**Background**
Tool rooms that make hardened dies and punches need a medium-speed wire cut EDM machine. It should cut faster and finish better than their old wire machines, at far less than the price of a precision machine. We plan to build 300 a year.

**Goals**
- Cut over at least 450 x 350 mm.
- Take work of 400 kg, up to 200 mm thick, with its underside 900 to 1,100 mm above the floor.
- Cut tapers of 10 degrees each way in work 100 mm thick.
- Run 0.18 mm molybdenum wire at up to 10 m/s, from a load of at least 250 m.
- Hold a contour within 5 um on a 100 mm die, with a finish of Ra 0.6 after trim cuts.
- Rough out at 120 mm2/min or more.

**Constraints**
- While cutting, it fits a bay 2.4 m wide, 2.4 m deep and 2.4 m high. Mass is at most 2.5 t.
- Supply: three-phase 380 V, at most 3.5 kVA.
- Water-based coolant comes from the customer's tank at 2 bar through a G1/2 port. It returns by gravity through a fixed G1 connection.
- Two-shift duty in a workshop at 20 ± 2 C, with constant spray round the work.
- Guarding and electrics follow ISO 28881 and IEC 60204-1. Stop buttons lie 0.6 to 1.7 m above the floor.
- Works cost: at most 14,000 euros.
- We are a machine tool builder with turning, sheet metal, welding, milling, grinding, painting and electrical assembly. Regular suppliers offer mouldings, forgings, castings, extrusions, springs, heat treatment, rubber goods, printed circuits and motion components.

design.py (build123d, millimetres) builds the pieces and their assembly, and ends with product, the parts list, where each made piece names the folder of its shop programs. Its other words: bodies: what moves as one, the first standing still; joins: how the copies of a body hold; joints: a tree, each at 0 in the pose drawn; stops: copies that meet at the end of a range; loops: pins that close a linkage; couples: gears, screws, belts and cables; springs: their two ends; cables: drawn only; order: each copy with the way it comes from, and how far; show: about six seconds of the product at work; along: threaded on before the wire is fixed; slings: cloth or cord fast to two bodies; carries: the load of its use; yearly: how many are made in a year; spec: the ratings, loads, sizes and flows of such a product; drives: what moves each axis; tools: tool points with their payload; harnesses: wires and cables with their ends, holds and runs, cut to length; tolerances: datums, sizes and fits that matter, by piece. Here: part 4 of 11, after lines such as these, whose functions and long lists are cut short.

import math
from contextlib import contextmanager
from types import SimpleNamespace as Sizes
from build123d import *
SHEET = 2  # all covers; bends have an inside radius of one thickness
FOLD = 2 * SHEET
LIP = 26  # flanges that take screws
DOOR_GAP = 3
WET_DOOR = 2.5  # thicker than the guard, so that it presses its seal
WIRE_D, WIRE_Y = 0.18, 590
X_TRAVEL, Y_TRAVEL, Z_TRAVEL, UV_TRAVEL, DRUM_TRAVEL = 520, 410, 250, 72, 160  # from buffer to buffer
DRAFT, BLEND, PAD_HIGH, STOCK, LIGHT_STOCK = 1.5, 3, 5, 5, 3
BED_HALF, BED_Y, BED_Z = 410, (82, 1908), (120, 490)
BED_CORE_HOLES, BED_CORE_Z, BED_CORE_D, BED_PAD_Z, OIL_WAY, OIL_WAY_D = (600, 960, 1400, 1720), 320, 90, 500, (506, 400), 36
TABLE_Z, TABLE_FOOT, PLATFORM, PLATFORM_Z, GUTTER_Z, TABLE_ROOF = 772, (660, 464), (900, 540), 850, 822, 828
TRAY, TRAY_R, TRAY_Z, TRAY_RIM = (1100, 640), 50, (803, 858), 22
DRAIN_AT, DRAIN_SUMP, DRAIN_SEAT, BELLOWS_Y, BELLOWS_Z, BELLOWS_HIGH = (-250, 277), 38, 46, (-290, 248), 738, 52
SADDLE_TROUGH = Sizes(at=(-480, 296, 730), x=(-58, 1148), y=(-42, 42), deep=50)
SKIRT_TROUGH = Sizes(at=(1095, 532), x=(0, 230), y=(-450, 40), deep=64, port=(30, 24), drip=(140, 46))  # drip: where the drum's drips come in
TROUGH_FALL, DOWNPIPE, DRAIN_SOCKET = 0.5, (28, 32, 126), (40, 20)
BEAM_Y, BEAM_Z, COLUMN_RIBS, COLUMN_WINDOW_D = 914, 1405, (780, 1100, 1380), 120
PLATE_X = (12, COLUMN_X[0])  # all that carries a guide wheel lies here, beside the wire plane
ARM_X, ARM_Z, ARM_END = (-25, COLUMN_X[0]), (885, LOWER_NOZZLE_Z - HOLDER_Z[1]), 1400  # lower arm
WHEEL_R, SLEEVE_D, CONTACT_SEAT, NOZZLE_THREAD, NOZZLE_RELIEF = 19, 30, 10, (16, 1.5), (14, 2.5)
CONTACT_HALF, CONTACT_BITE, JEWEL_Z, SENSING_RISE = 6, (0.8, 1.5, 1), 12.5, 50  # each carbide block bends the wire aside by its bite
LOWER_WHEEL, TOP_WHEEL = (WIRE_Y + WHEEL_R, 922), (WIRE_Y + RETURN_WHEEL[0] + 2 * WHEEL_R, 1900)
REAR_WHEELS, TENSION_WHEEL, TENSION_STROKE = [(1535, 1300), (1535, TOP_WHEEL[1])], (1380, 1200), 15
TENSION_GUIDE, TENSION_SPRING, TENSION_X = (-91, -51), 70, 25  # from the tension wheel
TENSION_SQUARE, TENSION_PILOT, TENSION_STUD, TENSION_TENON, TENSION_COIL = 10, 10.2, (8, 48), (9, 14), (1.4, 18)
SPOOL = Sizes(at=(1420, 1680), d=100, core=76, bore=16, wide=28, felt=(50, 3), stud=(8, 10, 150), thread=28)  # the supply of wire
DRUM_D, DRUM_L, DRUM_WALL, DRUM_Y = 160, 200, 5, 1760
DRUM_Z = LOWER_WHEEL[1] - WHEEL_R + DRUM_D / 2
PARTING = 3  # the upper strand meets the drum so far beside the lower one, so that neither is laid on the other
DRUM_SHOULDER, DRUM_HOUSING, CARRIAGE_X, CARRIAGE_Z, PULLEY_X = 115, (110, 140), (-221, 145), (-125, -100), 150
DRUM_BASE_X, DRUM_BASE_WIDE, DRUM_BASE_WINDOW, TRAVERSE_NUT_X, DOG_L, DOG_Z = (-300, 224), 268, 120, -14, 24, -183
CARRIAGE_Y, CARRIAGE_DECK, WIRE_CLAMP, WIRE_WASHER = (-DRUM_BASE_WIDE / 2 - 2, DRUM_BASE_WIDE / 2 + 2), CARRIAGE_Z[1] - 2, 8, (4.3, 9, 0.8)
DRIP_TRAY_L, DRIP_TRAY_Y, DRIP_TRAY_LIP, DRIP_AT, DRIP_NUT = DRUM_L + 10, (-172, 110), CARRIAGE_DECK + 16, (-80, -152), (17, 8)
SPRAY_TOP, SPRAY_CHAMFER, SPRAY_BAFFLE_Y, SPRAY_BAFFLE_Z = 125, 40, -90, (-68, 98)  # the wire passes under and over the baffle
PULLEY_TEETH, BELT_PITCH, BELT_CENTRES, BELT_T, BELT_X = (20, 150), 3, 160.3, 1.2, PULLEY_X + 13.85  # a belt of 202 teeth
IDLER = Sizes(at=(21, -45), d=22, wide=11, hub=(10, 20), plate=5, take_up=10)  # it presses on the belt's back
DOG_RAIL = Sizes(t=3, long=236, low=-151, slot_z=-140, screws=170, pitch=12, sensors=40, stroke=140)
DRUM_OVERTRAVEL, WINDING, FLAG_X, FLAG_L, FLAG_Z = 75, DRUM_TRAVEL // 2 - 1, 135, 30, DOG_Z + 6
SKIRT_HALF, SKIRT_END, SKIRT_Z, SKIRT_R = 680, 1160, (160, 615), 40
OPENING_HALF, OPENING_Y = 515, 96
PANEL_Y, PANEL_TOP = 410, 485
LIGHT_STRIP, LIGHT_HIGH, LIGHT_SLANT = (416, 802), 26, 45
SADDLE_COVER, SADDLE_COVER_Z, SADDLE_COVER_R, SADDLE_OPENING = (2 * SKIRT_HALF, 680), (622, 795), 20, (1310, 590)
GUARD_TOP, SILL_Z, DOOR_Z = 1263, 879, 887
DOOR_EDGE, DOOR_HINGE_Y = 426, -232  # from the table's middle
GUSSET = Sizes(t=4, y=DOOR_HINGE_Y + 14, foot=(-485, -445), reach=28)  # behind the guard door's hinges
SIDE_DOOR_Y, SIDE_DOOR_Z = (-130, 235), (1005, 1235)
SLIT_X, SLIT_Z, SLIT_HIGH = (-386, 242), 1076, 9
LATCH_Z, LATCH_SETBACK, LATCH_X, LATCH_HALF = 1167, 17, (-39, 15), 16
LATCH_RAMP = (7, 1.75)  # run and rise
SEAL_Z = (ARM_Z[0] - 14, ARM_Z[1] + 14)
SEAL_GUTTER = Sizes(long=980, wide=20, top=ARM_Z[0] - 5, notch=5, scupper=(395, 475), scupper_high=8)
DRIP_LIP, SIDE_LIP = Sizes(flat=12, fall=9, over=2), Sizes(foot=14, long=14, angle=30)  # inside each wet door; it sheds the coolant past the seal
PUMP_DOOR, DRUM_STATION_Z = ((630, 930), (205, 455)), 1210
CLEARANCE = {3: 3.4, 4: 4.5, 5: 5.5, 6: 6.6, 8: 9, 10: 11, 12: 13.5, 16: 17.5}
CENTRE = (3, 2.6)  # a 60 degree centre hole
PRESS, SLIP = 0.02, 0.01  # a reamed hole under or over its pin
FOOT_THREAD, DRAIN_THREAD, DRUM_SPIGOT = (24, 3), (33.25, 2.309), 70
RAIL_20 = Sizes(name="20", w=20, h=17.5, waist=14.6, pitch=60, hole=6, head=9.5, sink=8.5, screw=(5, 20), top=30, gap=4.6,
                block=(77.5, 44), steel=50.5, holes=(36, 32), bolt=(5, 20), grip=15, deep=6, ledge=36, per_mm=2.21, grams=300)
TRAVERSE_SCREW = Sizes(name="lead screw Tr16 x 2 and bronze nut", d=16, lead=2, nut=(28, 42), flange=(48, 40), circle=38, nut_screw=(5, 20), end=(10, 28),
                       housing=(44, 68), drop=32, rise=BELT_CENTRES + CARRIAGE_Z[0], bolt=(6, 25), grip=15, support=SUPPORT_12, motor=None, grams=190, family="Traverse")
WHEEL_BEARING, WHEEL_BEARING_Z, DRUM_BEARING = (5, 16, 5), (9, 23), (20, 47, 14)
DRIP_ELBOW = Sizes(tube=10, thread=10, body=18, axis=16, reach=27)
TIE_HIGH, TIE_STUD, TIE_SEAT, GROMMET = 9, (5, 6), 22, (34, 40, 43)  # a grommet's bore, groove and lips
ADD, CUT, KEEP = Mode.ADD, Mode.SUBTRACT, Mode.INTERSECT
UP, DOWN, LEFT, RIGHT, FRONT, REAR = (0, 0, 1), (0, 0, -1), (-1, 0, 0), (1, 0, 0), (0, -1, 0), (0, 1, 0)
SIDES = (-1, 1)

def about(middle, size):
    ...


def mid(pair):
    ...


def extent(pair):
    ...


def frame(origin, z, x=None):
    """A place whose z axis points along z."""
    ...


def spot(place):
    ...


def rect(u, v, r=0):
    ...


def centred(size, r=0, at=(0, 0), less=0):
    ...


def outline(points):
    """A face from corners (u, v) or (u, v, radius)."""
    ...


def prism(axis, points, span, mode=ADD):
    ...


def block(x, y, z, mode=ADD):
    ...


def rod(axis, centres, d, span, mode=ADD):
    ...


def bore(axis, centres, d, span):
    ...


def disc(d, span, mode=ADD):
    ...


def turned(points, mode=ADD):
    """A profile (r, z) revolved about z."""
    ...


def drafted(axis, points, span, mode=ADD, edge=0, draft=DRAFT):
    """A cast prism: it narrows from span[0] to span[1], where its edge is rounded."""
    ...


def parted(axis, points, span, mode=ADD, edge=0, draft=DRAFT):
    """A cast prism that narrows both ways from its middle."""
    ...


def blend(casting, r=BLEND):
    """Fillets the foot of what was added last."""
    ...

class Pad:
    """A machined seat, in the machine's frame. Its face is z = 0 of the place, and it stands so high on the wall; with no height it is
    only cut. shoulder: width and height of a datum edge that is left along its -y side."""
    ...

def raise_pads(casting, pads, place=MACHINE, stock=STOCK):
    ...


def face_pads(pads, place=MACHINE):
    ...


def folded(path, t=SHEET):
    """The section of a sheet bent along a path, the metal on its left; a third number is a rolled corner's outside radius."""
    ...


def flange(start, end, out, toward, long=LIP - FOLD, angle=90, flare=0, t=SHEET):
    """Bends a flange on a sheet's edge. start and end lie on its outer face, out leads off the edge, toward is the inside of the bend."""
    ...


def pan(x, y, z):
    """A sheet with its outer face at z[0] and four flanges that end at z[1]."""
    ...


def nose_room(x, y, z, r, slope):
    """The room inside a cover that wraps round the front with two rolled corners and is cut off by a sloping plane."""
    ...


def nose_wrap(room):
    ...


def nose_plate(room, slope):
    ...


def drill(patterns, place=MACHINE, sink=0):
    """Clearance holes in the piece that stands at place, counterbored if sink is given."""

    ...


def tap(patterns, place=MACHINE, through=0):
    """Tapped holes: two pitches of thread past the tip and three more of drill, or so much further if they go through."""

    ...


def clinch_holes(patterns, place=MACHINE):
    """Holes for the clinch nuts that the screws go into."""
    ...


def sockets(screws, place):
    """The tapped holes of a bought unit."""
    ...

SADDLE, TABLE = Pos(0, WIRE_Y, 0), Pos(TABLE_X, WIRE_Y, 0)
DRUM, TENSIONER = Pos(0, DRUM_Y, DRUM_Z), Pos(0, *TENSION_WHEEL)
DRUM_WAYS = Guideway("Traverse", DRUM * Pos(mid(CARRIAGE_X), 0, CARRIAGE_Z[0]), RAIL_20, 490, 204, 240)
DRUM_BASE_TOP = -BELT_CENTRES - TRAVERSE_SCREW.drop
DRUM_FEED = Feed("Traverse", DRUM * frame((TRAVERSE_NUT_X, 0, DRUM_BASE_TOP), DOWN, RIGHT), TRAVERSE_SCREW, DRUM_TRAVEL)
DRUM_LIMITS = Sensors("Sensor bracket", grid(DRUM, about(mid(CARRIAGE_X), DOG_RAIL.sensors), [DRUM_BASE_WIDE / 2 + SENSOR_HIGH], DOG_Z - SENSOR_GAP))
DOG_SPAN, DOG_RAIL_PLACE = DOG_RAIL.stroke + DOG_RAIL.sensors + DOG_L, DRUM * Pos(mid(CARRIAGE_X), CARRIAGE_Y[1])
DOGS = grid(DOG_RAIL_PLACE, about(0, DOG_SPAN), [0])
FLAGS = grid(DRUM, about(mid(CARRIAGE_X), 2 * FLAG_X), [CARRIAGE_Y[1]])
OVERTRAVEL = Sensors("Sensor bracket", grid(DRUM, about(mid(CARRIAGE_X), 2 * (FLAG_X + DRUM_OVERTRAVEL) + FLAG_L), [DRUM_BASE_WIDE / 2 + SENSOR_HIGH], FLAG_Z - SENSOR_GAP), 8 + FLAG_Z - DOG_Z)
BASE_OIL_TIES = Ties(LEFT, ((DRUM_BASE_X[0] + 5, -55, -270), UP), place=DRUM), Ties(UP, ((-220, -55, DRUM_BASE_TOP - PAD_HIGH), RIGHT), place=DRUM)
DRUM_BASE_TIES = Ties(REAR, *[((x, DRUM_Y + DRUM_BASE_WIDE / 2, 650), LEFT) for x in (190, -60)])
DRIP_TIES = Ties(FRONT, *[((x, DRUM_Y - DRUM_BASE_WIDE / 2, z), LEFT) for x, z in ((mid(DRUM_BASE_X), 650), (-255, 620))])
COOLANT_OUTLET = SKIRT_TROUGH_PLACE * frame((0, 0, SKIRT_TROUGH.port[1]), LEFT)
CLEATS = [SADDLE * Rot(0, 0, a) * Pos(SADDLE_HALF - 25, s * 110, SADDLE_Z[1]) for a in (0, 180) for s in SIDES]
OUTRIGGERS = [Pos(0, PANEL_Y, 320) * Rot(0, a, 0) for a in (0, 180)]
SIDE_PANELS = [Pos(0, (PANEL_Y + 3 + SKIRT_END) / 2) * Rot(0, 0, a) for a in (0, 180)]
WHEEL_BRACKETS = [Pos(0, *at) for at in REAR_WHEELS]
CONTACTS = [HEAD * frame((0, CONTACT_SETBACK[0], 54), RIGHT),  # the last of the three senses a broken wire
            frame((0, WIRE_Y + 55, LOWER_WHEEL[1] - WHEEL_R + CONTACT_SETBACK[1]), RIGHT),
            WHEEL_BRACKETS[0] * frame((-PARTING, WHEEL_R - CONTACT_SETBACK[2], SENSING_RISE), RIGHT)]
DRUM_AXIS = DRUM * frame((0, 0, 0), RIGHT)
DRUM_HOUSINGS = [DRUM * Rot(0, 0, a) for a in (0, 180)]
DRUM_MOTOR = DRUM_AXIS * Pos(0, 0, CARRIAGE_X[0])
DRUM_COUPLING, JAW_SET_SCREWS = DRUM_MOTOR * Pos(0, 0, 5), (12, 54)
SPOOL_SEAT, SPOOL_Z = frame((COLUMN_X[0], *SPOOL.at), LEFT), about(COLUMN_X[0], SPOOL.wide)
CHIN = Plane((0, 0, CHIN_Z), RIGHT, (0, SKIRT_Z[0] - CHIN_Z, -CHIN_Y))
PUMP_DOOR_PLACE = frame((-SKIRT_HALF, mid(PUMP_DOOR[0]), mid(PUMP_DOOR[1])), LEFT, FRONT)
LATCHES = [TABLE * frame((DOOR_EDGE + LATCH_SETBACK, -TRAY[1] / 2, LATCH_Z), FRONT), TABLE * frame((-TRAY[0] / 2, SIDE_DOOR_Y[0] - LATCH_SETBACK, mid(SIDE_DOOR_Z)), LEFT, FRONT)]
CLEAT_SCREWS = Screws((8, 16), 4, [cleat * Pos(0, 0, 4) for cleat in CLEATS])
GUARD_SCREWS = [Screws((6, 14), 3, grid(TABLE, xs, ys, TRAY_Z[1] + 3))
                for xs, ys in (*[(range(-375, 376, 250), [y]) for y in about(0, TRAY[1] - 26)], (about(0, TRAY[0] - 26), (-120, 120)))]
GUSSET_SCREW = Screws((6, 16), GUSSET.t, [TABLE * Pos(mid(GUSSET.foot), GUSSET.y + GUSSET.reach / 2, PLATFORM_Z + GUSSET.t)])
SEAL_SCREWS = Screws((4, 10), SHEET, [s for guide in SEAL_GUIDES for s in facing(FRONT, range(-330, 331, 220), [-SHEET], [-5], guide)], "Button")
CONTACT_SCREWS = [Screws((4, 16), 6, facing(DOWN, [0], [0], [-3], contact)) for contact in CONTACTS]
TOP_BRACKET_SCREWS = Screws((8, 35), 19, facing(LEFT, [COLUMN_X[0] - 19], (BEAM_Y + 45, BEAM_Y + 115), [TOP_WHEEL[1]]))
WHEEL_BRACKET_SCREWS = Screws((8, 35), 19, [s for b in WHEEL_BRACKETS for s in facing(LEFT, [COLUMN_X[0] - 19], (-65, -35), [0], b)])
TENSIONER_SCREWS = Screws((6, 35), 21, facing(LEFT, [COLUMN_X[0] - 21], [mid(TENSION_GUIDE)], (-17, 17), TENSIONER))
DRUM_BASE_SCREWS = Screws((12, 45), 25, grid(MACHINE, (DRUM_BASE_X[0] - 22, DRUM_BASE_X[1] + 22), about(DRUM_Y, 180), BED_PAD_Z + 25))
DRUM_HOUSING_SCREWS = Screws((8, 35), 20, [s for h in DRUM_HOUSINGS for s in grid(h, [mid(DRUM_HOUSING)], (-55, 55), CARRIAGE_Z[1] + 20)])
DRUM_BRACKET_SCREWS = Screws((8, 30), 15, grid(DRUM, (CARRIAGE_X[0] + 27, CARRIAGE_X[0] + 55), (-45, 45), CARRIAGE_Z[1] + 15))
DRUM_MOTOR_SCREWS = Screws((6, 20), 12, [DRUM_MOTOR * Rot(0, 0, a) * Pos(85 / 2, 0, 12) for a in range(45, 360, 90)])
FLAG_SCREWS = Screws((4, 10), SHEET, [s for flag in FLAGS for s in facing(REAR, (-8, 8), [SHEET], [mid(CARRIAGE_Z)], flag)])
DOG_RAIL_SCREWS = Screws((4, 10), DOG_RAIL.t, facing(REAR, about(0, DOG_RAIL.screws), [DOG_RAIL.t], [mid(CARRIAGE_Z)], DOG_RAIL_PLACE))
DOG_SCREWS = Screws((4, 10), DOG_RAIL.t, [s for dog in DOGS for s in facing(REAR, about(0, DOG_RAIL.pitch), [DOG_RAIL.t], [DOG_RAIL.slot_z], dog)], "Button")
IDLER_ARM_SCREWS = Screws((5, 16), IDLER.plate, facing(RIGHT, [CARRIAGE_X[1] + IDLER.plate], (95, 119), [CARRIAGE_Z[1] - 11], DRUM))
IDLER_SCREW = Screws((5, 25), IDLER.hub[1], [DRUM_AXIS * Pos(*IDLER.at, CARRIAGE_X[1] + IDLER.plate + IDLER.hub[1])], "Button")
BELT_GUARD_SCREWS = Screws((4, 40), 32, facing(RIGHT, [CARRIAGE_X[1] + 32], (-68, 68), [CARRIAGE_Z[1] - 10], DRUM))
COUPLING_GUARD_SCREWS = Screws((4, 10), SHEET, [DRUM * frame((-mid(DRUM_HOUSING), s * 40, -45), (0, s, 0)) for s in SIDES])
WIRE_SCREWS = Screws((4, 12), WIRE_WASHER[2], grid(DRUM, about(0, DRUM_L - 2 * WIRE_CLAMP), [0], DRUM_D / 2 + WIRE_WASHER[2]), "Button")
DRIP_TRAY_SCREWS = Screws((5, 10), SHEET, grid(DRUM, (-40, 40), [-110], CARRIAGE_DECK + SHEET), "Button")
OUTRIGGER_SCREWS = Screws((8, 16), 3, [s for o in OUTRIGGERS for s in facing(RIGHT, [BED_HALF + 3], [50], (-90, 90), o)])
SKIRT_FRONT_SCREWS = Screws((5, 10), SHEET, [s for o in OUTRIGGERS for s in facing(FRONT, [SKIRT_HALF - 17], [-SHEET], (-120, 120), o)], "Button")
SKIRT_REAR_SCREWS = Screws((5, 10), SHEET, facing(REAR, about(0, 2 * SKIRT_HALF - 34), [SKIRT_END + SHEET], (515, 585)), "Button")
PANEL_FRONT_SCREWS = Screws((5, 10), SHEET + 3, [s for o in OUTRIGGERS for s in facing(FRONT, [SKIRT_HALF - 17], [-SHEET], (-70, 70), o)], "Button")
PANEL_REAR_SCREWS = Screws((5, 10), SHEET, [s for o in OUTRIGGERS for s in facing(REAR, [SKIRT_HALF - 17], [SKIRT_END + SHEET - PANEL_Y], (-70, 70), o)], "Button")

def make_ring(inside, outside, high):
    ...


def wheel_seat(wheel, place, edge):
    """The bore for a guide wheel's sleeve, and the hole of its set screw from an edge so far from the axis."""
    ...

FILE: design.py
def make_contact_post():
    r = CONTACT_SEAT / 2 - 0.03
    with BuildPart() as post:  # bonded in with epoxy
        turned([(0, 3), (6, 3), (6, PLATE_X[0]), (r, PLATE_X[0]), (r, 25), (4.5, 26), (0, 26)])
        tap(CONTACT_SCREWS[0], CONTACTS[0])
    return post.part


def make_contact_block():
    with BuildPart() as contact:
        prism("Z", centred((2 * CONTACT_HALF, 2 * CONTACT_HALF), 1), (-3, 3))
        disc(4.2, (-3, 3), CUT)
    return contact.part

WHEEL_RIM, WHEEL_THREAD = 20.5, (WHEEL_BEARING_Z[1] + WHEEL_BEARING[2] - 1.5, WHEEL_BEARING_Z[1] + WHEEL_BEARING[2] + 6)
WHEEL_SEAT_D, WHEEL_SEAT_KNURL, CAP_RING, CAP_GROOVE_D, CAP_SPIGOT_D = 22.04, (22, 30), (32, 34), 16.4, 16.04


def make_guide_wheel():
    first, root = WHEEL_BEARING_Z[0], WHEEL_R - WIRE_D
    mouth = (WHEEL_RIM - root) * math.tan(math.radians(30))
    with BuildPart() as wheel:  # 60 degree vee groove, slinger and spindle in one
        turned([(0, -3), (WHEEL_RIM, -3), (WHEEL_RIM, -mouth), (root, 0), (WHEEL_RIM, mouth), (WHEEL_RIM, 3), (7.7, 3, 0.5), (7.7, first - 1), (4, first - 1), (4, first),
                (2.5, first), (2.5, WHEEL_THREAD[0]), (2, WHEEL_THREAD[0]), (2, WHEEL_THREAD[1] - 0.5), (1.5, WHEEL_THREAD[1]), (0, WHEEL_THREAD[1])])
    return wheel.part


def make_wheel_seat():
    r, shoulders = (WHEEL_BEARING[1] - PRESS / 2) / 2, (WHEEL_BEARING_Z[0] + WHEEL_BEARING[2], WHEEL_BEARING_Z[1])  # housing seats 625, N7
    with BuildPart() as seat:  # knurled under its sleeve
        turned([(r, 4), (12, 4), (12, 10), (WHEEL_SEAT_D / 2, 10), (WHEEL_SEAT_D / 2, 35), (10.5, 36), (r, 36),
                (r, CAP_RING[1]), (CAP_GROOVE_D / 2, CAP_RING[1]), (CAP_GROOVE_D / 2, CAP_RING[0]), (r, CAP_RING[0]), (r, shoulders[1]), (6.5, shoulders[1]), (6.5, shoulders[0]), (r, shoulders[0])])
    return seat.part


def make_wheel_sleeve():
    r = SLEEVE_D / 2 - 0.02
    with BuildPart() as sleeve:
        turned([(11, 10), (17, 10), (17, PLATE_X[0]), (r, PLATE_X[0]), (r, 35.5), (r - 0.5, 36), (11, 36)])
    return sleeve.part


def make_wheel_spacer():
    return make_ring(5.1, 8, extent(WHEEL_BEARING_Z) - WHEEL_BEARING[2])


def make_wheel_cap():
    with BuildPart() as cap:  # its ring lies in the seat's groove
        turned([(6, 31), (7.6, 31), (8.12, CAP_RING[0] + 0.5), (8.12, CAP_RING[1]), (CAP_SPIGOT_D / 2, CAP_RING[1]), (CAP_SPIGOT_D / 2, 36), (10, 36), (10, 38), (0, 38), (0, 35), (6, 35)])
    return cap.part


def make_wheel_bracket():
    x, top = (PLATE_X[0] - PARTING, PLATE_X[1]), SENSING_RISE + 11
    with BuildPart() as bracket:
        prism("X", [(-80, -22, 6), (23, -22, 6), (23, top, 6), (3, top, 6), (3, 22, 10), (-80, 22, 6)], x)
        wheel_seat("entry", WHEEL_BRACKETS[0], 23)
        bore("X", [spot(WHEEL_BRACKETS[0].inverse() * CONTACTS[2])[1:]], CONTACT_SEAT, x)
        drill(WHEEL_BRACKET_SCREWS, WHEEL_BRACKETS[0], 10 + PARTING)
    return bracket.part


def make_top_wheel_arm():
    place = Pos(0, *TOP_WHEEL)
    with BuildPart() as arm:
        prism("X", rect((-23, BEAM_Y + 135 - TOP_WHEEL[0]), (-22, 22), 6), PLATE_X)
        wheel_seat("top", place, 23)
        drill(TOP_BRACKET_SCREWS, place, 10)
    return arm.part


def make_tension_guide():
    with BuildPart() as guide:
        block(PLATE_X, TENSION_GUIDE, (-26, 26))
        block(about(TENSION_X, TENSION_SQUARE), TENSION_GUIDE, about(0, TENSION_SQUARE), CUT)  # square, so that the bolt can't turn
        bore("Y", [(TENSION_X, 0)], TENSION_PILOT, TENSION_GUIDE)
        drill(TENSIONER_SCREWS, TENSIONER, 8)
    return guide.part


TENSION_SHANK = (TENSION_GUIDE[0] - TENSION_SPRING + TENSION_STROKE, TENSION_GUIDE[1] + TENSION_STROKE)


def make_tension_bolt():
    side = TENSION_SQUARE - 0.06
    with BuildPart() as bolt:
        prism("Y", centred((side, side), at=(TENSION_X, 0)), TENSION_SHANK)
        rod("Y", [(TENSION_X, 0)], TENSION_STUD[0], (TENSION_SHANK[0] - TENSION_STUD[1], TENSION_SHANK[0]))  # M8
        rod("Y", [(TENSION_X, 0)], TENSION_TENON[0] + 0.04, (TENSION_SHANK[1], TENSION_SHANK[1] + TENSION_TENON[1]))
        chamfer([ends[0] for ends in (bolt.edges().sort_by(Axis.Y, reverse=far) for far in (False, True))], 0.8)
    return bolt.part


def make_tension_spring():
    wire, outside = TENSION_COIL
    return make_ring(outside - 2 * wire, outside, TENSION_SPRING)


def make_tension_head():
    with BuildPart() as head:
        prism("X", rect((TENSION_SHANK[1], 22), (-22, 23), 4), (PLATE_X[0] - PARTING, PLATE_X[1] - 2))
        wheel_seat("tension", TENSIONER, 23)
        bore("Y", [(TENSION_X, 0)], TENSION_TENON[0], (TENSION_SHANK[1], 0))
    return head.part


def make_spool_hub():
    """The spool turns on it, pressed against a felt by a spring; the drag tensions the wire as it is wound onto the drum."""
    hole, journal, r, face, end = SPOOL.stud[0] / 2 + 0.1, SPOOL.bore / 2 - 0.1, SPOOL.felt[0] / 2, SPOOL_Z[0] - SPOOL.felt[1], SPOOL_Z[1] - 2
    with BuildPart() as hub:
        turned([(hole, 0), (r, 0), (r, face), (journal, face), (journal, end - 1), (journal - 1, end), (hole, end)])
    return hub.part


def make_spool_stud():
    d, screwed, long = SPOOL.stud
    with BuildPart() as stud:
        disc(d, (-screwed, long))
        chamfer(stud.edges().filter_by(GeomType.CIRCLE), 0.8)
    return stud.part


def make_wire_spool():
    with BuildPart() as spool:
        turned(rect((SPOOL.bore / 2, SPOOL.d / 2), SPOOL_Z))
        turned(rect((SPOOL.core / 2, SPOOL.d / 2), (SPOOL_Z[0] + 3, SPOOL_Z[1] - 3)), CUT)
    return spool.part


# ================================================================ wire drum
DRUM_BASE_PADS = [*DRUM_WAYS.ledges(CARRIAGE_Z[0] - RAIL_20.top - DRUM_BASE_TOP + PAD_HIGH), *DRUM_LIMITS.screws.pads(4, 6, 10), *OVERTRAVEL.screws.pads(2, 6, 10),
                  *[pad for ties in (DRUM_BASE_TIES, DRIP_TIES) for pad in ties.screws.pads(1, 10, 10)],
                  Pad(DRUM * Pos(TRAVERSE_NUT_X, 0, DRUM_BASE_TOP), *[about(0, size + 4) for size in TRAVERSE_SCREW.housing]),
                  Pad(frame((mid(DRUM_BASE_X), DRUM_Y, BED_PAD_Z), DOWN), about(0, extent(DRUM_BASE_X) + 100), about(0, DRUM_BASE_WIDE + 30), 0)]


def drum_base_casting():
    """A box, open below and parted at its sole."""
    sole, top, wall, y = BED_PAD_Z - DRUM_Z - STOCK, DRUM_BASE_TOP - PAD_HIGH, 12, about(0, DRUM_BASE_WIDE)
    with BuildPart() as base:
        drafted("Z", rect((DRUM_BASE_X[0] - 44, DRUM_BASE_X[1] + 44), about(0, DRUM_BASE_WIDE + 20), 12), (sole, sole + STOCK + 28), edge=BLEND)
        drafted("Z", rect(DRUM_BASE_X, y, 12), (sole, top), edge=2, draft=1)
        blend(base, 5)
        drafted("Z", rect((DRUM_BASE_X[0] + wall, DRUM_BASE_X[1] - wall), (y[0] + wall, y[1] - wall), 16), (sole, top - 13), CUT, 6, 1)
        raise_pads(base, DRUM_BASE_PADS, DRUM)
        drafted("Z", rect((50, DRUM_BASE_X[1] + 30), (-80.5, 80.5), 10), (top, DRUM_BASE_TOP - 55), CUT, draft=1)  # the large pulley runs in here
        bore("Y", [(x, sole + 145) for x in about(mid(DRUM_BASE_X), 240)], DRUM_BASE_WINDOW, y)
    return base.part


def make_drum_base():
    with BuildPart() as base:
        add(drum_base_casting())
        face_pads(DRUM_BASE_PADS, DRUM)
        with Locations(*BASE_OIL_TIES[0].screws.seen_from(DRUM)):
            disc(TIE_SEAT, (0, PAD_HIGH), CUT)
        tap((DRUM_WAYS.rail_screws, DRUM_LIMITS.screws, OVERTRAVEL.screws, *[ties.screws for ties in (DRUM_BASE_TIES, DRIP_TIES, *BASE_OIL_TIES)]), DRUM)
        drill(DRUM_FEED.housing_screws, DRUM, 8)
        drill(DRUM_BASE_SCREWS, DRUM, 8)
    return base.part


CARRIAGE_HOLES = [(x, y) for x in about(mid(CARRIAGE_X), 100) for y in (-100, 100)]  # it is held by these to be milled
CARRIAGE_PADS = [*DRUM_WAYS.block_pads(), *DRUM_FEED.pads(), *DRUM_HOUSING_SCREWS.pads(2, 16, 2), *DRUM_BRACKET_SCREWS.pads(4, 17, 2),
                 *[Pad(DRUM * frame(at, out), about(0, 400), about(0, 50), 0) for at, out in (((CARRIAGE_X[1], 0, mid(CARRIAGE_Z)), RIGHT), ((mid(CARRIAGE_X), CARRIAGE_Y[1], mid(CARRIAGE_Z)), REAR))]]


def drum_carriage_casting():
    with BuildPart() as carriage:
        drafted("Z", rect((CARRIAGE_X[0], CARRIAGE_X[1] + LIGHT_STOCK + 1), (CARRIAGE_Y[0], CARRIAGE_Y[1] + LIGHT_STOCK + 1), 8),
                (CARRIAGE_DECK, CARRIAGE_Z[0] + PAD_HIGH), edge=2)
        raise_pads(carriage, CARRIAGE_PADS, DRUM, LIGHT_STOCK + 1)
    return carriage.part


def make_drum_carriage():
    with BuildPart() as carriage:
        add(drum_carriage_casting())
        face_pads(CARRIAGE_PADS, DRUM)
        bore("Z", CARRIAGE_HOLES, CLEARANCE[6], CARRIAGE_Z)
        drill(DRUM_WAYS.block_screws, DRUM, 10)
        tap((DRUM_FEED.support_screws, DRUM_HOUSING_SCREWS, DRUM_BRACKET_SCREWS, DOG_RAIL_SCREWS, FLAG_SCREWS, IDLER_ARM_SCREWS, BELT_GUARD_SCREWS, DRIP_TRAY_SCREWS), DRUM)
    return carriage.part


def make_dog_rail():
    with BuildPart() as rail:
        prism("Y", rect(about(0, DOG_RAIL.long), (DOG_RAIL.low, CARRIAGE_DECK), 3), (0, DOG_RAIL.t))
        prism("Y", centred((DOG_SPAN + DOG_RAIL.pitch + CLEARANCE[4], CLEARANCE[4]), CLEARANCE[4] / 2, (0, DOG_RAIL.slot_z)), (0, DOG_RAIL.t), CUT)
        drill(DOG_RAIL_SCREWS, DOG_RAIL_PLACE)
    return rail.part


def make_reversing_dog():
    t = DOG_RAIL.t
    with BuildPart() as dog:  # clamped behind the rail's slot, it trips the sensor that reverses the drum
        prism("X", folded([(-t, DOG_RAIL.slot_z + 10), (-t, DOG_Z), (32, DOG_Z)], t), about(0, DOG_L))
        tap(DOG_SCREWS, DOGS[0])
    return dog.part


def make_overtravel_flag():
    with BuildPart() as flag:
        prism("X", folded([(0, CARRIAGE_DECK), (0, FLAG_Z), (32, FLAG_Z)]), about(0, FLAG_L))
        drill(FLAG_SCREWS, FLAGS[0])
    return flag.part


def drip_tray_edge():
    (front, rear), floor = DRIP_TRAY_Y, CARRIAGE_DECK
    return [(front, DRIP_TRAY_LIP), (front, floor, FOLD), (rear, floor, FOLD), (rear, 0)]


def make_drip_tray():
    with BuildPart() as tray:  # it catches the coolant that the wire brings to the drum
        prism("X", folded(drip_tray_edge()), about(0, DRIP_TRAY_L))
        bore("Z", [DRIP_AT], DRIP_ELBOW.thread + 1, (CARRIAGE_DECK, DRIP_TRAY_LIP))
        drill(DRIP_TRAY_SCREWS, DRUM)
    return tray.part


def spray_lid_edge():
    rear = DRIP_TRAY_Y[1] - 2 * SHEET - 0.5
    return [(rear - SPRAY_CHAMFER, SPRAY_TOP), (rear, SPRAY_TOP - SPRAY_CHAMFER), (rear, 0)]


def make_drip_tray_end():
    """A cheek of the spray hood; the drum's shaft comes down its slot."""
    (ridge, eave, foot), slot, front = spray_lid_edge(), 15, SPRAY_BAFFLE_Y - SHEET
    with BuildPart() as end:
        prism("X", [*drip_tray_edge(), foot, (*eave, 6), (*ridge, 6), (slot, SPRAY_TOP, 3), (slot, -slot, slot), (-slot, -slot, slot), (-slot, SPRAY_TOP, 3),
                    (front, SPRAY_TOP, 3), (front, DRIP_TRAY_LIP, 10)], about(0, SHEET))
    return end.part


def make_spray_baffle():
    with BuildPart() as baffle:
        block(about(0, DRIP_TRAY_L), (SPRAY_BAFFLE_Y, SPRAY_BAFFLE_Y + SHEET), SPRAY_BAFFLE_Z)
    return baffle.part


def make_spray_lid():
    """It lies on the cheeks and lifts off for loading wire; its tongue locates it and drips into the tray."""
    ridge, eave, (rear, _) = spray_lid_edge()
    with BuildPart() as lid:
        prism("X", folded([(SPRAY_BAFFLE_Y - 10, SPRAY_TOP), ridge, eave, (rear, -7)]), about(0, DRIP_TRAY_L + 12))
        for side in SIDES:
            block((side * (DRIP_TRAY_L - 1) / 2, side * DRIP_TRAY_L), (rear, rear + SHEET), (-7, 1), CUT)
    return lid.part


def make_idler_arm():
    """Its slots lie outside the belt guard, so that the belt is tensioned from the drum door."""
    (y, z), face, row = IDLER.at, (CARRIAGE_X[1], CARRIAGE_X[1] + IDLER.plate), [spot(seat)[:2] for seat in IDLER_ARM_SCREWS.seen_from(DRUM_AXIS)]
    near, far, level = row[0][0] - 14, row[1][0] + 14, row[0][1]
    with BuildPart() as arm:
        prism("Z", [(near, level - 10, 3), (far, level - 10, 3), (far, level + 11, 5), (y + 6, z + 10, 8), (y - 10, z + 10, 8), (y - 10, z - 8, 8), (near, level + 19, 5)], face)
        for at in row:
            prism("Z", centred((IDLER.take_up + CLEARANCE[5], CLEARANCE[5]), CLEARANCE[5] / 2, at), face, CUT)
        tap(IDLER_SCREW, DRUM_AXIS)
    return arm.part


def make_belt_guard():
    with BuildPart() as guard:
        pan((-78, 78), (-240, 22), (CARRIAGE_X[1] + BELT_GUARD_SCREWS.grip, CARRIAGE_X[1] + 1))
        drill(BELT_GUARD_SCREWS, DRUM_AXIS)
        block((70, 80), (-96, -58), (CARRIAGE_X[1], CARRIAGE_X[1] + IDLER.plate + 2), CUT)  # the idler's arm passes here
    return guard.part


def make_coupling_guard():
    low = CARRIAGE_Z[1] + 30
    with BuildPart() as guard:
        prism("X", folded([(40, low), (40, 50, 20), (-40, 50, 20), (-40, low)]), (CARRIAGE_X[0] + 16, -DRUM_SHOULDER))
        drill(COUPLING_GUARD_SCREWS, DRUM)
    return guard.part


def drum_housing_casting():
    sole, foot = CARRIAGE_Z[1] - LIGHT_STOCK, CARRIAGE_Z[1] + 22
    with BuildPart() as housing:
        parted("X", [(-68, sole, 3), (68, sole, 3), (68, foot, 3), (38, foot, 8), (38, 38, 30), (-38, 38, 30), (-38, foot, 8), (-68, foot, 3)],
               about(mid(DRUM_HOUSING), extent(DRUM_HOUSING) + 2 * LIGHT_STOCK))
        for side in SIDES:  # the web between boss and foot
            drafted("X", rect((-26, 26), (foot + 2, -36), 8), [mid(DRUM_HOUSING) + side * v for v in (extent(DRUM_HOUSING) / 2 + LIGHT_STOCK, 7)], CUT, BLEND)
    return housing.part


def make_drum_housing():
    with BuildPart() as housing:
        add(drum_housing_casting())
        block(DRUM_HOUSING, about(0, 150), (CARRIAGE_Z[1], 50), KEEP)
        bore("X", [(0, 0)], DRUM_BEARING[1] - PRESS, (DRUM_HOUSING[0], DRUM_SHOULDER + DRUM_BEARING[2]))  # housing seat 6204, N7
        bore("X", [(0, 0)], 40, DRUM_HOUSING)
        drill(DRUM_HOUSING_SCREWS, DRUM, 5)
        tap(COUPLING_GUARD_SCREWS, DRUM_HOUSINGS[1])
    return housing.part


def drum_motor_bracket_casting():
    face, sole = CARRIAGE_X[0] - LIGHT_STOCK, CARRIAGE_Z[1] - LIGHT_STOCK - 1
    with BuildPart() as bracket:
        drafted("X", [(-58, sole, 4), (58, sole, 4), (58, 58, 30), (-58, 58, 30)], (face, face + 17), edge=2)
        drafted("X", rect((-58, 58), (sole, sole + 22), 4), (face, face + 71))
        prism("Y", [(face + 10, sole + 10), (face + 30, sole + 10), (face + 30, sole + 21), (face + 16.5, sole + 21, 5), (face + 16.5, sole + 34), (face + 10, sole + 34)], (-52, 52))  # fillet
        with BuildPart():  # rib
            drafted("X", rect((-6, 6), (sole + 5, sole + 70)), (face + 10, face + 62))
            prism("Y", [(face + 10, sole + 10), (face + 62, sole + 10), (face + 62, sole + 19), (face + 10, sole + 66)], (-6, 6), KEEP)
        blend(bracket, 2.5)
    return bracket.part


def make_drum_motor_bracket():
    with BuildPart() as bracket:
        add(drum_motor_bracket_casting())
        block(CARRIAGE_X, about(0, 150), (CARRIAGE_Z[1], 70), KEEP)
        bore("X", [(0, 0)], DRUM_SPIGOT, (CARRIAGE_X[0], CARRIAGE_X[0] + 15))  # IEC 71 B14 spigot
        drill(DRUM_MOTOR_SCREWS, DRUM, 5)
        drill(DRUM_BRACKET_SCREWS, DRUM, 8)
    return bracket.part


def make_drum_shell():
    with BuildPart() as shell:
        turned(rect((DRUM_D / 2 - DRUM_WALL, DRUM_D / 2), about(0, DRUM_L)))
        tap(WIRE_SCREWS, DRUM_AXIS)
    return shell.part


def make_drum_end():
    r = DRUM_D / 2 - DRUM_WALL + 0.05  # H7/s6
    with BuildPart() as end:  # it insulates the shell from the shaft
        turned([(12.5, -25), (r - 1, -25), (r, -23), (r, -2), (r - 1, 0), (12.5, 0)])
        bore("X", [(0, -WIRE_CLAMP)], 4.2, (r - 10, r))  # the tip of the wire's clamp screw pins it to the shell
    return end.part


DRUM_STUB, DRUM_COLLAR = CARRIAGE_X[0] + 46, DRUM_L / 2 - 25
DRUM_JOURNAL, DRUM_JOURNALS = DRUM_BEARING[0] + 0.01, ((DRUM_STUB + 26.5, -DRUM_SHOULDER), (DRUM_SHOULDER, PULLEY_X - 1.5))  # k5
KEY_SEAT, PULLEY_FLAT, SCREW_FLAT, DRUM_SEAT_D = 4, 3.5, 4, 25.04


def make_drum_shaft():
    seat = DRUM_JOURNAL / 2
    middle = [(seat, DRUM_SHOULDER), (12, DRUM_SHOULDER), (DRUM_SEAT_D / 2, DRUM_SHOULDER - 2), (DRUM_SEAT_D / 2, DRUM_COLLAR), (15, DRUM_COLLAR)]  # knurled under the drum's ends
    with BuildPart() as shaft:
        turned([(0, DRUM_STUB + CENTRE[1]), (CENTRE[0] / 2, DRUM_STUB), (6.5, DRUM_STUB), (7, DRUM_STUB + 0.5), (7, DRUM_STUB + 25), (9.5, DRUM_STUB + 25), (seat, DRUM_JOURNALS[0][0]), *[(r, -z) for r, z in middle], *middle[::-1],
                (seat, DRUM_JOURNALS[1][1]), (9.5, PULLEY_X), (4, PULLEY_X), (4, PULLEY_X + 20.5), (3.5, PULLEY_X + 21), (CENTRE[0] / 2, PULLEY_X + 21), (0, PULLEY_X + 21 - CENTRE[1])])
        prism("Y", centred((5, 20), 2.5, (0, DRUM_STUB + 12.5)), (KEY_SEAT, 7), CUT)  # keyed shaft 14
        block((-4, 4), (PULLEY_FLAT, 4), (PULLEY_X + 1, PULLEY_X + 21), CUT)  # flat for the pulley's set screw
    return shaft.part


def make_drum_key():
    with BuildPart() as key:
        prism("Y", centred((5, 20), 2.5), (4, 9))
    return key.part


def make_jaw_coupling():
    with BuildPart() as coupling:
        turned([(7, 0), (20, 0), (20, 25), (19, 25), (19, 41), (20, 41), (20, 66), (7, 66)])
        block((-2.5, 2.5), (0, 9.3), (0, 66), CUT)
        bore("Y", [(0, z) for z in JAW_SET_SCREWS], 5, (9.3, 20))
    return coupling.part


def make_drum_motor():
    with BuildPart() as case:
        with BuildSketch(Plane.XY.offset(-158)):
            Circle(61)
            with PolarLocations(62, 36):
                Rectangle(14, 2.5)
        extrude(amount=105)
        turned([(0, 2.5), (35, 2.5), (35, 0), (52.5, 0), (52.5, -37), (66, -37), (66, -53), (0, -53)])
        turned([(0, -158), (69, -158), (69, -213, 7), (0, -213)])  # fan cowl
        prism("Y", centred((94, 94), 6, (0, -95)), (55, 112))  # terminal box
        sockets(DRUM_MOTOR_SCREWS, DRUM_MOTOR)
        disc(14.1, (-151, 2.5), CUT)
    return case.part


def make_drum_motor_shaft():
    with BuildPart() as shaft:
        disc(14, (-150, 30))
        block((-2.5, 2.5), (0, 9), (7, 27))
    return shaft.part


def pulley_radius(teeth):
    return teeth * BELT_PITCH / (2 * math.pi) - 0.38


def make_timing_pulley(teeth, hole, hub, flange):
    r = pulley_radius(teeth)
    corners = [(r - deep, 2 * math.pi * (k + part) / teeth) for k in range(teeth) for part, deep in ((0, 0), (0.35, 0), (0.5, 1.25), (0.85, 1.25))]
    with BuildPart() as pulley:
        prism("Z", [(q * math.cos(a), q * math.sin(a)) for q, a in corners], (8.7, 19))
        disc(hub, (0, 7.5))
        disc(2 * (r + flange), (7.5, 8.7))
        disc(2 * (r + flange), (19, 20.2))
        disc(hole, (0, 20.2), CUT)
        bore("Y", [(0, 4)], 4, (0, hub))
    return pulley.part


def make_timing_belt():
    with BuildPart() as belt:
        for grow, mode in ((BELT_T, ADD), (0, CUT)):
            small, large = (pulley_radius(teeth) + grow for teeth in PULLEY_TEETH)
            wheels = [(Vector(0, 0), small), (Vector(0, -BELT_CENTRES), large), (Vector(*IDLER.at), grow - BELT_T - IDLER.d / 2)]
            headings = [math.atan2((b - a).Y, (b - a).X) + math.asin((r - q) / (b - a).length) for (a, r), (b, q) in zip(wheels, wheels[1:] + wheels[:1])]
            wraps = [[at + Vector(math.sin(a), -math.cos(a)) * r for a in (arrives, arrives + (leaves - arrives) % math.copysign(2 * math.pi, r) / 2, leaves)]
                     for (at, r), arrives, leaves in zip(wheels, headings[-1:] + headings, headings)]
            with BuildSketch():
                with BuildLine():
                    for wrap, following in zip(wraps, wraps[1:] + wraps[:1]):
                        ThreePointArc(*wrap)
                        Line(wrap[-1], following[0])
                make_face()
            extrude(amount=4.5, both=True, mode=mode)
    return belt.part


# ================================================================ skirt and saddle cover
def skirt_room():
    return nose_room(about(0, 2 * SKIRT_HALF), (0, PANEL_Y), (SKIRT_Z[0], SKIRT_Z[1] - SHEET), SKIRT_R, CHIN)


def make_skirt_front():
    with BuildPart() as skirt:
        nose_wrap(skirt_room())
        for side in SIDES:
            x = side * SKIRT_HALF
            block(about(x, 10), (PANEL_Y - FOLD, PANEL_Y), (SKIRT_Z[0], PANEL_TOP), CUT)
            flange((x, PANEL_Y - FOLD, 185), (x, PANEL_Y - FOLD, PANEL_TOP - 15), REAR, (-side, 0, 0))
        drill(SKIRT_FRONT_SCREWS)
        drill(PANEL_FRONT_SCREWS)
    return skirt.part


def make_skirt_chin():
    with BuildPart() as chin:
        nose_plate(skirt_room(), CHIN)
    return chin.part


def make_skirt_top():
    half = [(OPENING_HALF, OPENING_Y, 5), (OPENING_HALF, SKIRT_END), (SKIRT_HALF, SKIRT_END), (SKIRT_HALF, 0, SKIRT_R)]
    with BuildPart() as top:
        prism("Z", half + [(-x, *rest) for x, *rest in half[::-1]], (SKIRT_Z[1] - SHEET, SKIRT_Z[1]))
    return top.part


def make_right_skirt_band():
    low, top, end = PANEL_TOP + 1, SKIRT_Z[1] - SHEET, SKIRT_END - FOLD
    with BuildPart() as band:
        prism("X", [(PANEL_Y, low), (LIGHT_STRIP[0], low), (LIGHT_STRIP[0] + LIGHT_SLANT, low + LIGHT_HIGH), (LIGHT_STRIP[1], low + LIGHT_HIGH), (LIGHT_STRIP[1], low),
                    (end, low), (end, top), (PANEL_Y, top)], (SKIRT_HALF - SHEET, SKIRT_HALF))
        flange((SKIRT_HALF, end, low), (SKIRT_HALF, end, top), REAR, LEFT)
        clinch_holes(SKIRT_REAR_SCREWS)
    return band.part


def make_left_skirt_band():
    mirrored = mirror(make_right_skirt_band(), Plane.YZ)
    with BuildPart() as band:
        add(mirrored)
        with Locations(COOLANT_OUTLET):
            disc(DRAIN_SOCKET[0] + 1, (0, SHEET), CUT)
    return band.part


def trough_edge(span, deep):
    return [(span[0], deep), (span[0], 0, FOLD), (span[1], 0, FOLD), (span[1], deep)]


def make_saddle_trough():  # it lies under the table's spout over all of the X travel
    with BuildPart() as trough:
        prism("X", folded(trough_edge(SADDLE_TROUGH.y, SADDLE_TROUGH.deep)), SADDLE_TROUGH.x)
        disc(DOWNPIPE[0], (0, SHEET), CUT)
    return trough.part


def make_saddle_trough_end():
    with BuildPart() as end:
        prism("X", trough_edge(SADDLE_TROUGH.y, SADDLE_TROUGH.deep), about(0, SHEET))
    return end.part


def make_skirt_trough():  # it lies under the saddle's downpipe over all of the Y travel
    port, height = SKIRT_TROUGH.port
    with BuildPart() as trough:
        prism("Y", folded(trough_edge(SKIRT_TROUGH.x, SKIRT_TROUGH.deep)), SKIRT_TROUGH.y)
        bore("X", [(0, height)], port, (0, SHEET))
    return trough.part


def make_skirt_trough_end():
    with BuildPart() as end:
        prism("Y", trough_edge(SKIRT_TROUGH.x, SKIRT_TROUGH.deep), about(0, SHEET))
    return end.part


def make_skirt_trough_back():  # the drum's drips come in here, above the outlet
    plain = make_skirt_trough_end()
    with BuildPart() as back:
        add(plain)
        bore("Y", [SKIRT_TROUGH.drip], 22.5, about(0, SHEET))
    return back.part


def make_downpipe():
    return make_ring(*DOWNPIPE)


def make_light_strip():
    with BuildPart() as strip:
        block((-1.5, 1.5), (LIGHT_STRIP[0] + 4, LIGHT_STRIP[1] + 10), (PANEL_TOP, PANEL_TOP + LIGHT_HIGH + 15))
    return strip.part


def make_side_panel():
    half, x = (SKIRT_END - PANEL_Y - 3) / 2, SKIRT_HALF
    with BuildPart() as panel:
        prism("Z", folded([(x - LIP, -half), (x, -half), (x, half), (x - LIP, half)]), (SKIRT_Z[0] + FOLD, PANEL_TOP - 2))
        flange((x, FOLD - half, SKIRT_Z[0] + FOLD), (x, half - FOLD, SKIRT_Z[0] + FOLD), DOWN, LEFT)
        clinch_holes((PANEL_FRONT_SCREWS, PANEL_REAR_SCREWS), SIDE_PANELS[0])
        for seat in SKIRT_FRONT_SCREWS.seats[:2]:  # notches pass the tips of the skirt's screws
            block((x - LIP, x - 12), (-half, half), about(spot(seat)[2], 8), CUT)
    return panel.part


def make_pump_panel():
    plain = make_side_panel()
    with BuildPart() as panel:
        add(plain)
        with Locations(SIDE_PANELS[1].inverse() * PUMP_DOOR_PLACE):
            add(Solid.extrude(outline(centred([extent(span) for span in PUMP_DOOR], 3)), (0, 0, -SHEET)), mode=CUT)
    return panel.part


def make_outrigger():
    with BuildPart() as outrigger:
        prism("Z", folded([(BED_HALF, 70), (BED_HALF, 0), (SKIRT_HALF - SHEET - 1, 0)], 3), (-140, 140))
        bore("Y", [((BED_HALF + SKIRT_HALF) / 2, 0)], 120, (0, 3))  # for cables and a hand
        drill(OUTRIGGER_SCREWS, OUTRIGGERS[0])
        drill(PANEL_FRONT_SCREWS, OUTRIGGERS[0])
        tap(SKIRT_FRONT_SCREWS, OUTRIGGERS[0])
    return outrigger.part


def make_saddle_cover():
    x, y, r = SADDLE_COVER[0] / 2, SADDLE_COVER[1] / 2, SADDLE_COVER_R
    with BuildPart() as cover:
        prism("Z", folded([(-x, y), (-x, -y, r), (x, -y, r), (x, y)]), (SADDLE_COVER_Z[0], SADDLE_COVER_Z[1] - SHEET))
    return cover.part


def make_saddle_cover_back():
    y = SADDLE_COVER[1] / 2
    with BuildPart() as back:
        prism("X", folded([(y - 20, SADDLE_COVER_Z[0]), (y, SADDLE_COVER_Z[0]), (y, SADDLE_COVER_Z[1] - SHEET)]), about(0, SADDLE_COVER[0] - 2 * SHEET))
    return back.part

def make_saddle_cover_top():
    x, y, r = SADDLE_COVER[0] / 2, SADDLE_COVER[1] / 2, SADDLE_COVER_R
    z = (SADDLE_COVER_Z[1] - SHEET, SADDLE_COVER_Z[1])
    with BuildPart() as top:
        prism("Z", [(-x, y), (-x, -y, r), (x, -y, r), (x, y)], z)
        prism("Z", centred(SADDLE_OPENING, 5), z, CUT)
        prism("Z", centred((X_TRAVEL + DRAIN_SEAT, DRAIN_SEAT), 5, DRAIN_AT, -5), z, CUT)  # the table's spout runs here
    return top.part


def make_cover_cleat():
    reach = SKIRT_HALF - SHEET - spot(CLEATS[0])[0]
    with BuildPart() as cleat:
        prism("Y", folded([(-20, 0), (reach, 0, 9), (reach, 45)], 4), (-25, 25))
        drill(CLEAT_SCREWS, CLEATS[0])
    return cleat.part


# ================================================================ splash guard
GUARD_X, GUARD_Y, GUARD_Z = TRAY[0] / 2, TRAY[1] / 2, (TRAY_Z[1] + 3, GUARD_TOP)
GUARD_SEAMS = (DOOR_HINGE_Y + 32, GUARD_Y - TRAY_R - 20)
DOOR_SEAL_LAP, SIDE_SEAL_LAP = 12, 14  # how far the seals reach into the openings
DOOR_LIP_Z, SIDE_LIP_Z = DOOR_Z + DOOR_SEAL_LAP + DRIP_LIP.over + DRIP_LIP.fall, SIDE_DOOR_Z[0] + SIDE_SEAL_LAP + DRIP_LIP.over


def make_guard_frame():  # bedded on the table's rim in sealant, whose film is left out
    with BuildPart() as ring:
        prism("Z", centred(TRAY, TRAY_R - 1, less=1), (TRAY_Z[1], GUARD_Z[0]))
        prism("Z", rect(about(0, SEAL_GUTTER.long), (GUARD_Y - TRAY_RIM, GUARD_Y + SEAL_GUTTER.wide), FOLD), (TRAY_Z[1], GUARD_Z[0]))  # the floor of the seal's gutter
        prism("Z", centred(TRAY, TRAY_R - 26, less=26), (TRAY_Z[1], GUARD_Z[0]), CUT)  # it drips into the gutter
        for screws in GUARD_SCREWS:
            drill(screws, TABLE)
    return ring.part


def make_guard_front():
    with BuildPart() as wall:
        prism("Z", folded([(-GUARD_X, GUARD_SEAMS[0]), (-GUARD_X, -GUARD_Y, TRAY_R), (GUARD_X, -GUARD_Y, TRAY_R), (GUARD_X, GUARD_SEAMS[1])]), GUARD_Z)
        block((-GUARD_X, DOOR_EDGE), (-GUARD_Y, DOOR_HINGE_Y + DOOR_GAP / 2), (SILL_Z, GUARD_TOP), CUT)
        with Locations(TABLE.inverse() * LATCHES[0]):
            disc(6.2, (-SHEET, 0), CUT)
    return wall.part


def make_guard_rear():
    with BuildPart() as wall:
        prism("Z", folded([(GUARD_X, GUARD_SEAMS[1]), (GUARD_X, GUARD_Y, TRAY_R), (-GUARD_X, GUARD_Y, TRAY_R), (-GUARD_X, GUARD_SEAMS[0])]), GUARD_Z)
        prism("Y", centred((X_TRAVEL + extent(ARM_X), extent(ARM_Z)), 3, (mid(ARM_X), mid(ARM_Z)), -4), (GUARD_Y - SHEET, GUARD_Y), CUT)
        for side in SIDES:
            block([side * x for x in SEAL_GUTTER.scupper], (GUARD_Y - SHEET, GUARD_Y), (GUARD_Z[0], GUARD_Z[0] + SEAL_GUTTER.scupper_high), CUT)
        prism("X", rect(SIDE_DOOR_Y, SIDE_DOOR_Z, 5), (-GUARD_X, SHEET - GUARD_X), CUT)
        with Locations(TABLE.inverse() * LATCHES[1]):
            disc(6.2, (-SHEET, 0), CUT)
        drill(SEAL_SCREWS, TABLE)
    return wall.part


def make_gutter_rim():  # its seam is welded tight
    x, y = SEAL_GUTTER.long / 2, GUARD_Y + SEAL_GUTTER.wide
    with BuildPart() as rim:
        prism("Z", folded([(x, GUARD_Y), (x, y), (-x, y), (-x, GUARD_Y)]), (GUARD_Z[0], SEAL_GUTTER.top))
        block((-x, x), (GUARD_Y, GUARD_Y + SEAL_GUTTER.notch), (SEAL_Z[0] - 1, SEAL_GUTTER.top), CUT)  # the seal plate passes here
    return rim.part


def make_guard_door():
    edge = DOOR_EDGE - SHEET
    with BuildPart() as door:
        prism("Z", folded([(-GUARD_X, DOOR_HINGE_Y - DOOR_GAP / 2), (-GUARD_X, -GUARD_Y, TRAY_R), (edge, -GUARD_Y)], WET_DOOR), (DOOR_Z, GUARD_TOP))
        span = (TRAY_R + 10 - GUARD_X, edge - 20)  # the top edge is folded in
        block((span[0] - SHEET, span[1] + SHEET), (-GUARD_Y, 0), (GUARD_TOP - 2 * WET_DOOR, GUARD_TOP), CUT)
        flange(*[(x, -GUARD_Y, GUARD_TOP - 2 * WET_DOOR) for x in span], UP, REAR, 14, t=WET_DOOR)
        prism("Y", rect(SLIT_X, about(SLIT_Z, SLIT_HIGH), SLIT_HIGH / 2), (-GUARD_Y, 0), CUT)
    return door.part


def drip_edge(start, end, out):
    flange(start, end, out, DOWN, round(math.hypot(DRIP_LIP.fall, DRIP_LIP.fall)) - 1, 45)


def make_door_lip():  # it also keeps the door's lower edge straight
    x, y, z, r = WET_DOOR - GUARD_X, WET_DOOR - GUARD_Y, DOOR_LIP_Z + SHEET, TRAY_R - WET_DOOR
    hinge, latch, edge, corner = DOOR_HINGE_Y - DOOR_SEAL_LAP - 2, DOOR_EDGE - DOOR_SEAL_LAP - 2, y + DRIP_LIP.flat, x + 70
    with BuildPart() as lip:
        prism("Z", [(x, hinge), (x, y, r), (latch, y), (latch, edge), (corner, edge), (x + DRIP_LIP.flat, hinge)], (DOOR_LIP_Z, z))
        drip_edge((corner + FOLD, edge, z), (latch, edge, z), REAR)
    return lip.part


def make_side_door_lip():
    x, y = WET_DOOR - GUARD_X, about(mid(SIDE_DOOR_Y), extent(SIDE_DOOR_Y) - 2 * SIDE_SEAL_LAP - 10)
    reach, fall = (SIDE_LIP.long * part(math.radians(SIDE_LIP.angle)) for part in (math.sin, math.cos))
    with BuildPart() as lip:
        prism("Y", folded([(x, SIDE_LIP_Z + fall + SIDE_LIP.foot), (x, SIDE_LIP_Z + fall), (x + reach, SIDE_LIP_Z)]), y)
    return lip.part


def make_door_stiffener():  # it closes the door's round corner to a tube, so that the door doesn't sag
    x, y, corner, leg = WET_DOOR - GUARD_X, WET_DOOR - GUARD_Y, TRAY_R, 20
    with BuildPart() as strip:
        prism("Z", folded([(x, y + corner + leg), (x, y + corner), (x + corner, y), (x + corner + leg, y)]), (DOOR_LIP_Z + SHEET + 3, GUARD_TOP - 8))
    return strip.part


def make_hinge_gusset():  # it takes the guard door's weight across the gutter into the table
    wall, (heel, toe), bend, top = SHEET - GUARD_X, GUSSET.foot, PLATFORM_Z + 2 * GUSSET.t, GUARD_TOP - 20
    with BuildPart() as gusset:
        prism("Y", [(wall, GUARD_Z[0]), (heel, GUARD_Z[0]), (heel, bend), (toe, bend), (toe, DOOR_Z), (wall + 20, top, 10), (wall, top)], (GUSSET.y, GUSSET.y + GUSSET.t))
        flange((heel, GUSSET.y, bend), (toe, GUSSET.y, bend), DOWN, REAR, GUSSET.reach - 2 * GUSSET.t, t=GUSSET.t)
        drill(GUSSET_SCREW, TABLE)
    return gusset.part


def make_sight_pane():
    with BuildPart() as pane:
        prism("Y", rect((SLIT_X[0] - 12, SLIT_X[1] + 12), about(SLIT_Z, 32), 3), (WET_DOOR - GUARD_Y, WET_DOOR + 3 - GUARD_Y))
    return pane.part


def make_door_seal():
    x, y = SHEET - GUARD_X, SHEET - GUARD_Y
    with BuildPart() as seal:
        prism("Z", folded([(x, DOOR_HINGE_Y + 12), (x, y, TRAY_R - SHEET), (DOOR_EDGE + 9, y)], 3), (SILL_Z - 9, GUARD_TOP))
        block((-GUARD_X, DOOR_EDGE - DOOR_SEAL_LAP), (-GUARD_Y, DOOR_HINGE_Y - DOOR_SEAL_LAP), (DOOR_Z + DOOR_SEAL_LAP, GUARD_TOP), CUT)
    return seal.part


def make_side_door():
    with BuildPart() as door:
        prism("X", centred((extent(SIDE_DOOR_Y), extent(SIDE_DOOR_Z)), 3, (mid(SIDE_DOOR_Y), mid(SIDE_DOOR_Z)), DOOR_GAP), (-GUARD_X, WET_DOOR - GUARD_X))
    return door.part


def make_side_door_seal():
    with BuildPart() as seal:
        for less, mode in ((-9, ADD), (SIDE_SEAL_LAP, CUT)):
            prism("X", centred((extent(SIDE_DOOR_Y), extent(SIDE_DOOR_Z)), 5, (mid(SIDE_DOOR_Y), mid(SIDE_DOOR_Z)), less), (SHEET - GUARD_X, SHEET + 3 - GUARD_X), mode)
    return seal.part


def make_guard_latch():
    (tip, heel), half, (run, rise) = LATCH_X, LATCH_HALF, LATCH_RAMP
    with BuildPart() as latch:  # a turn button with an upright finger lever
        prism("Z", [(tip, -half, 2), (heel, -half, 2), (heel, half, 2), (-16, half, 3.5), (-16, 57, 5), (-29, 57, 5), (-29, half, 3.5), (tip, half, 2)], (0, 14))
        disc(8.1, (0, 14), CUT)
        disc(17, (7.4, 14), CUT)
        prism("X", [(-half, 0), (run - half, 0), (-half, rise)], LATCH_X, CUT)  # ramps on the leading edge and the tip draw the door onto its seal
        prism("Y", [(tip, 0), (tip + run, 0), (tip, rise)], (-half, half), CUT)
    return latch.part
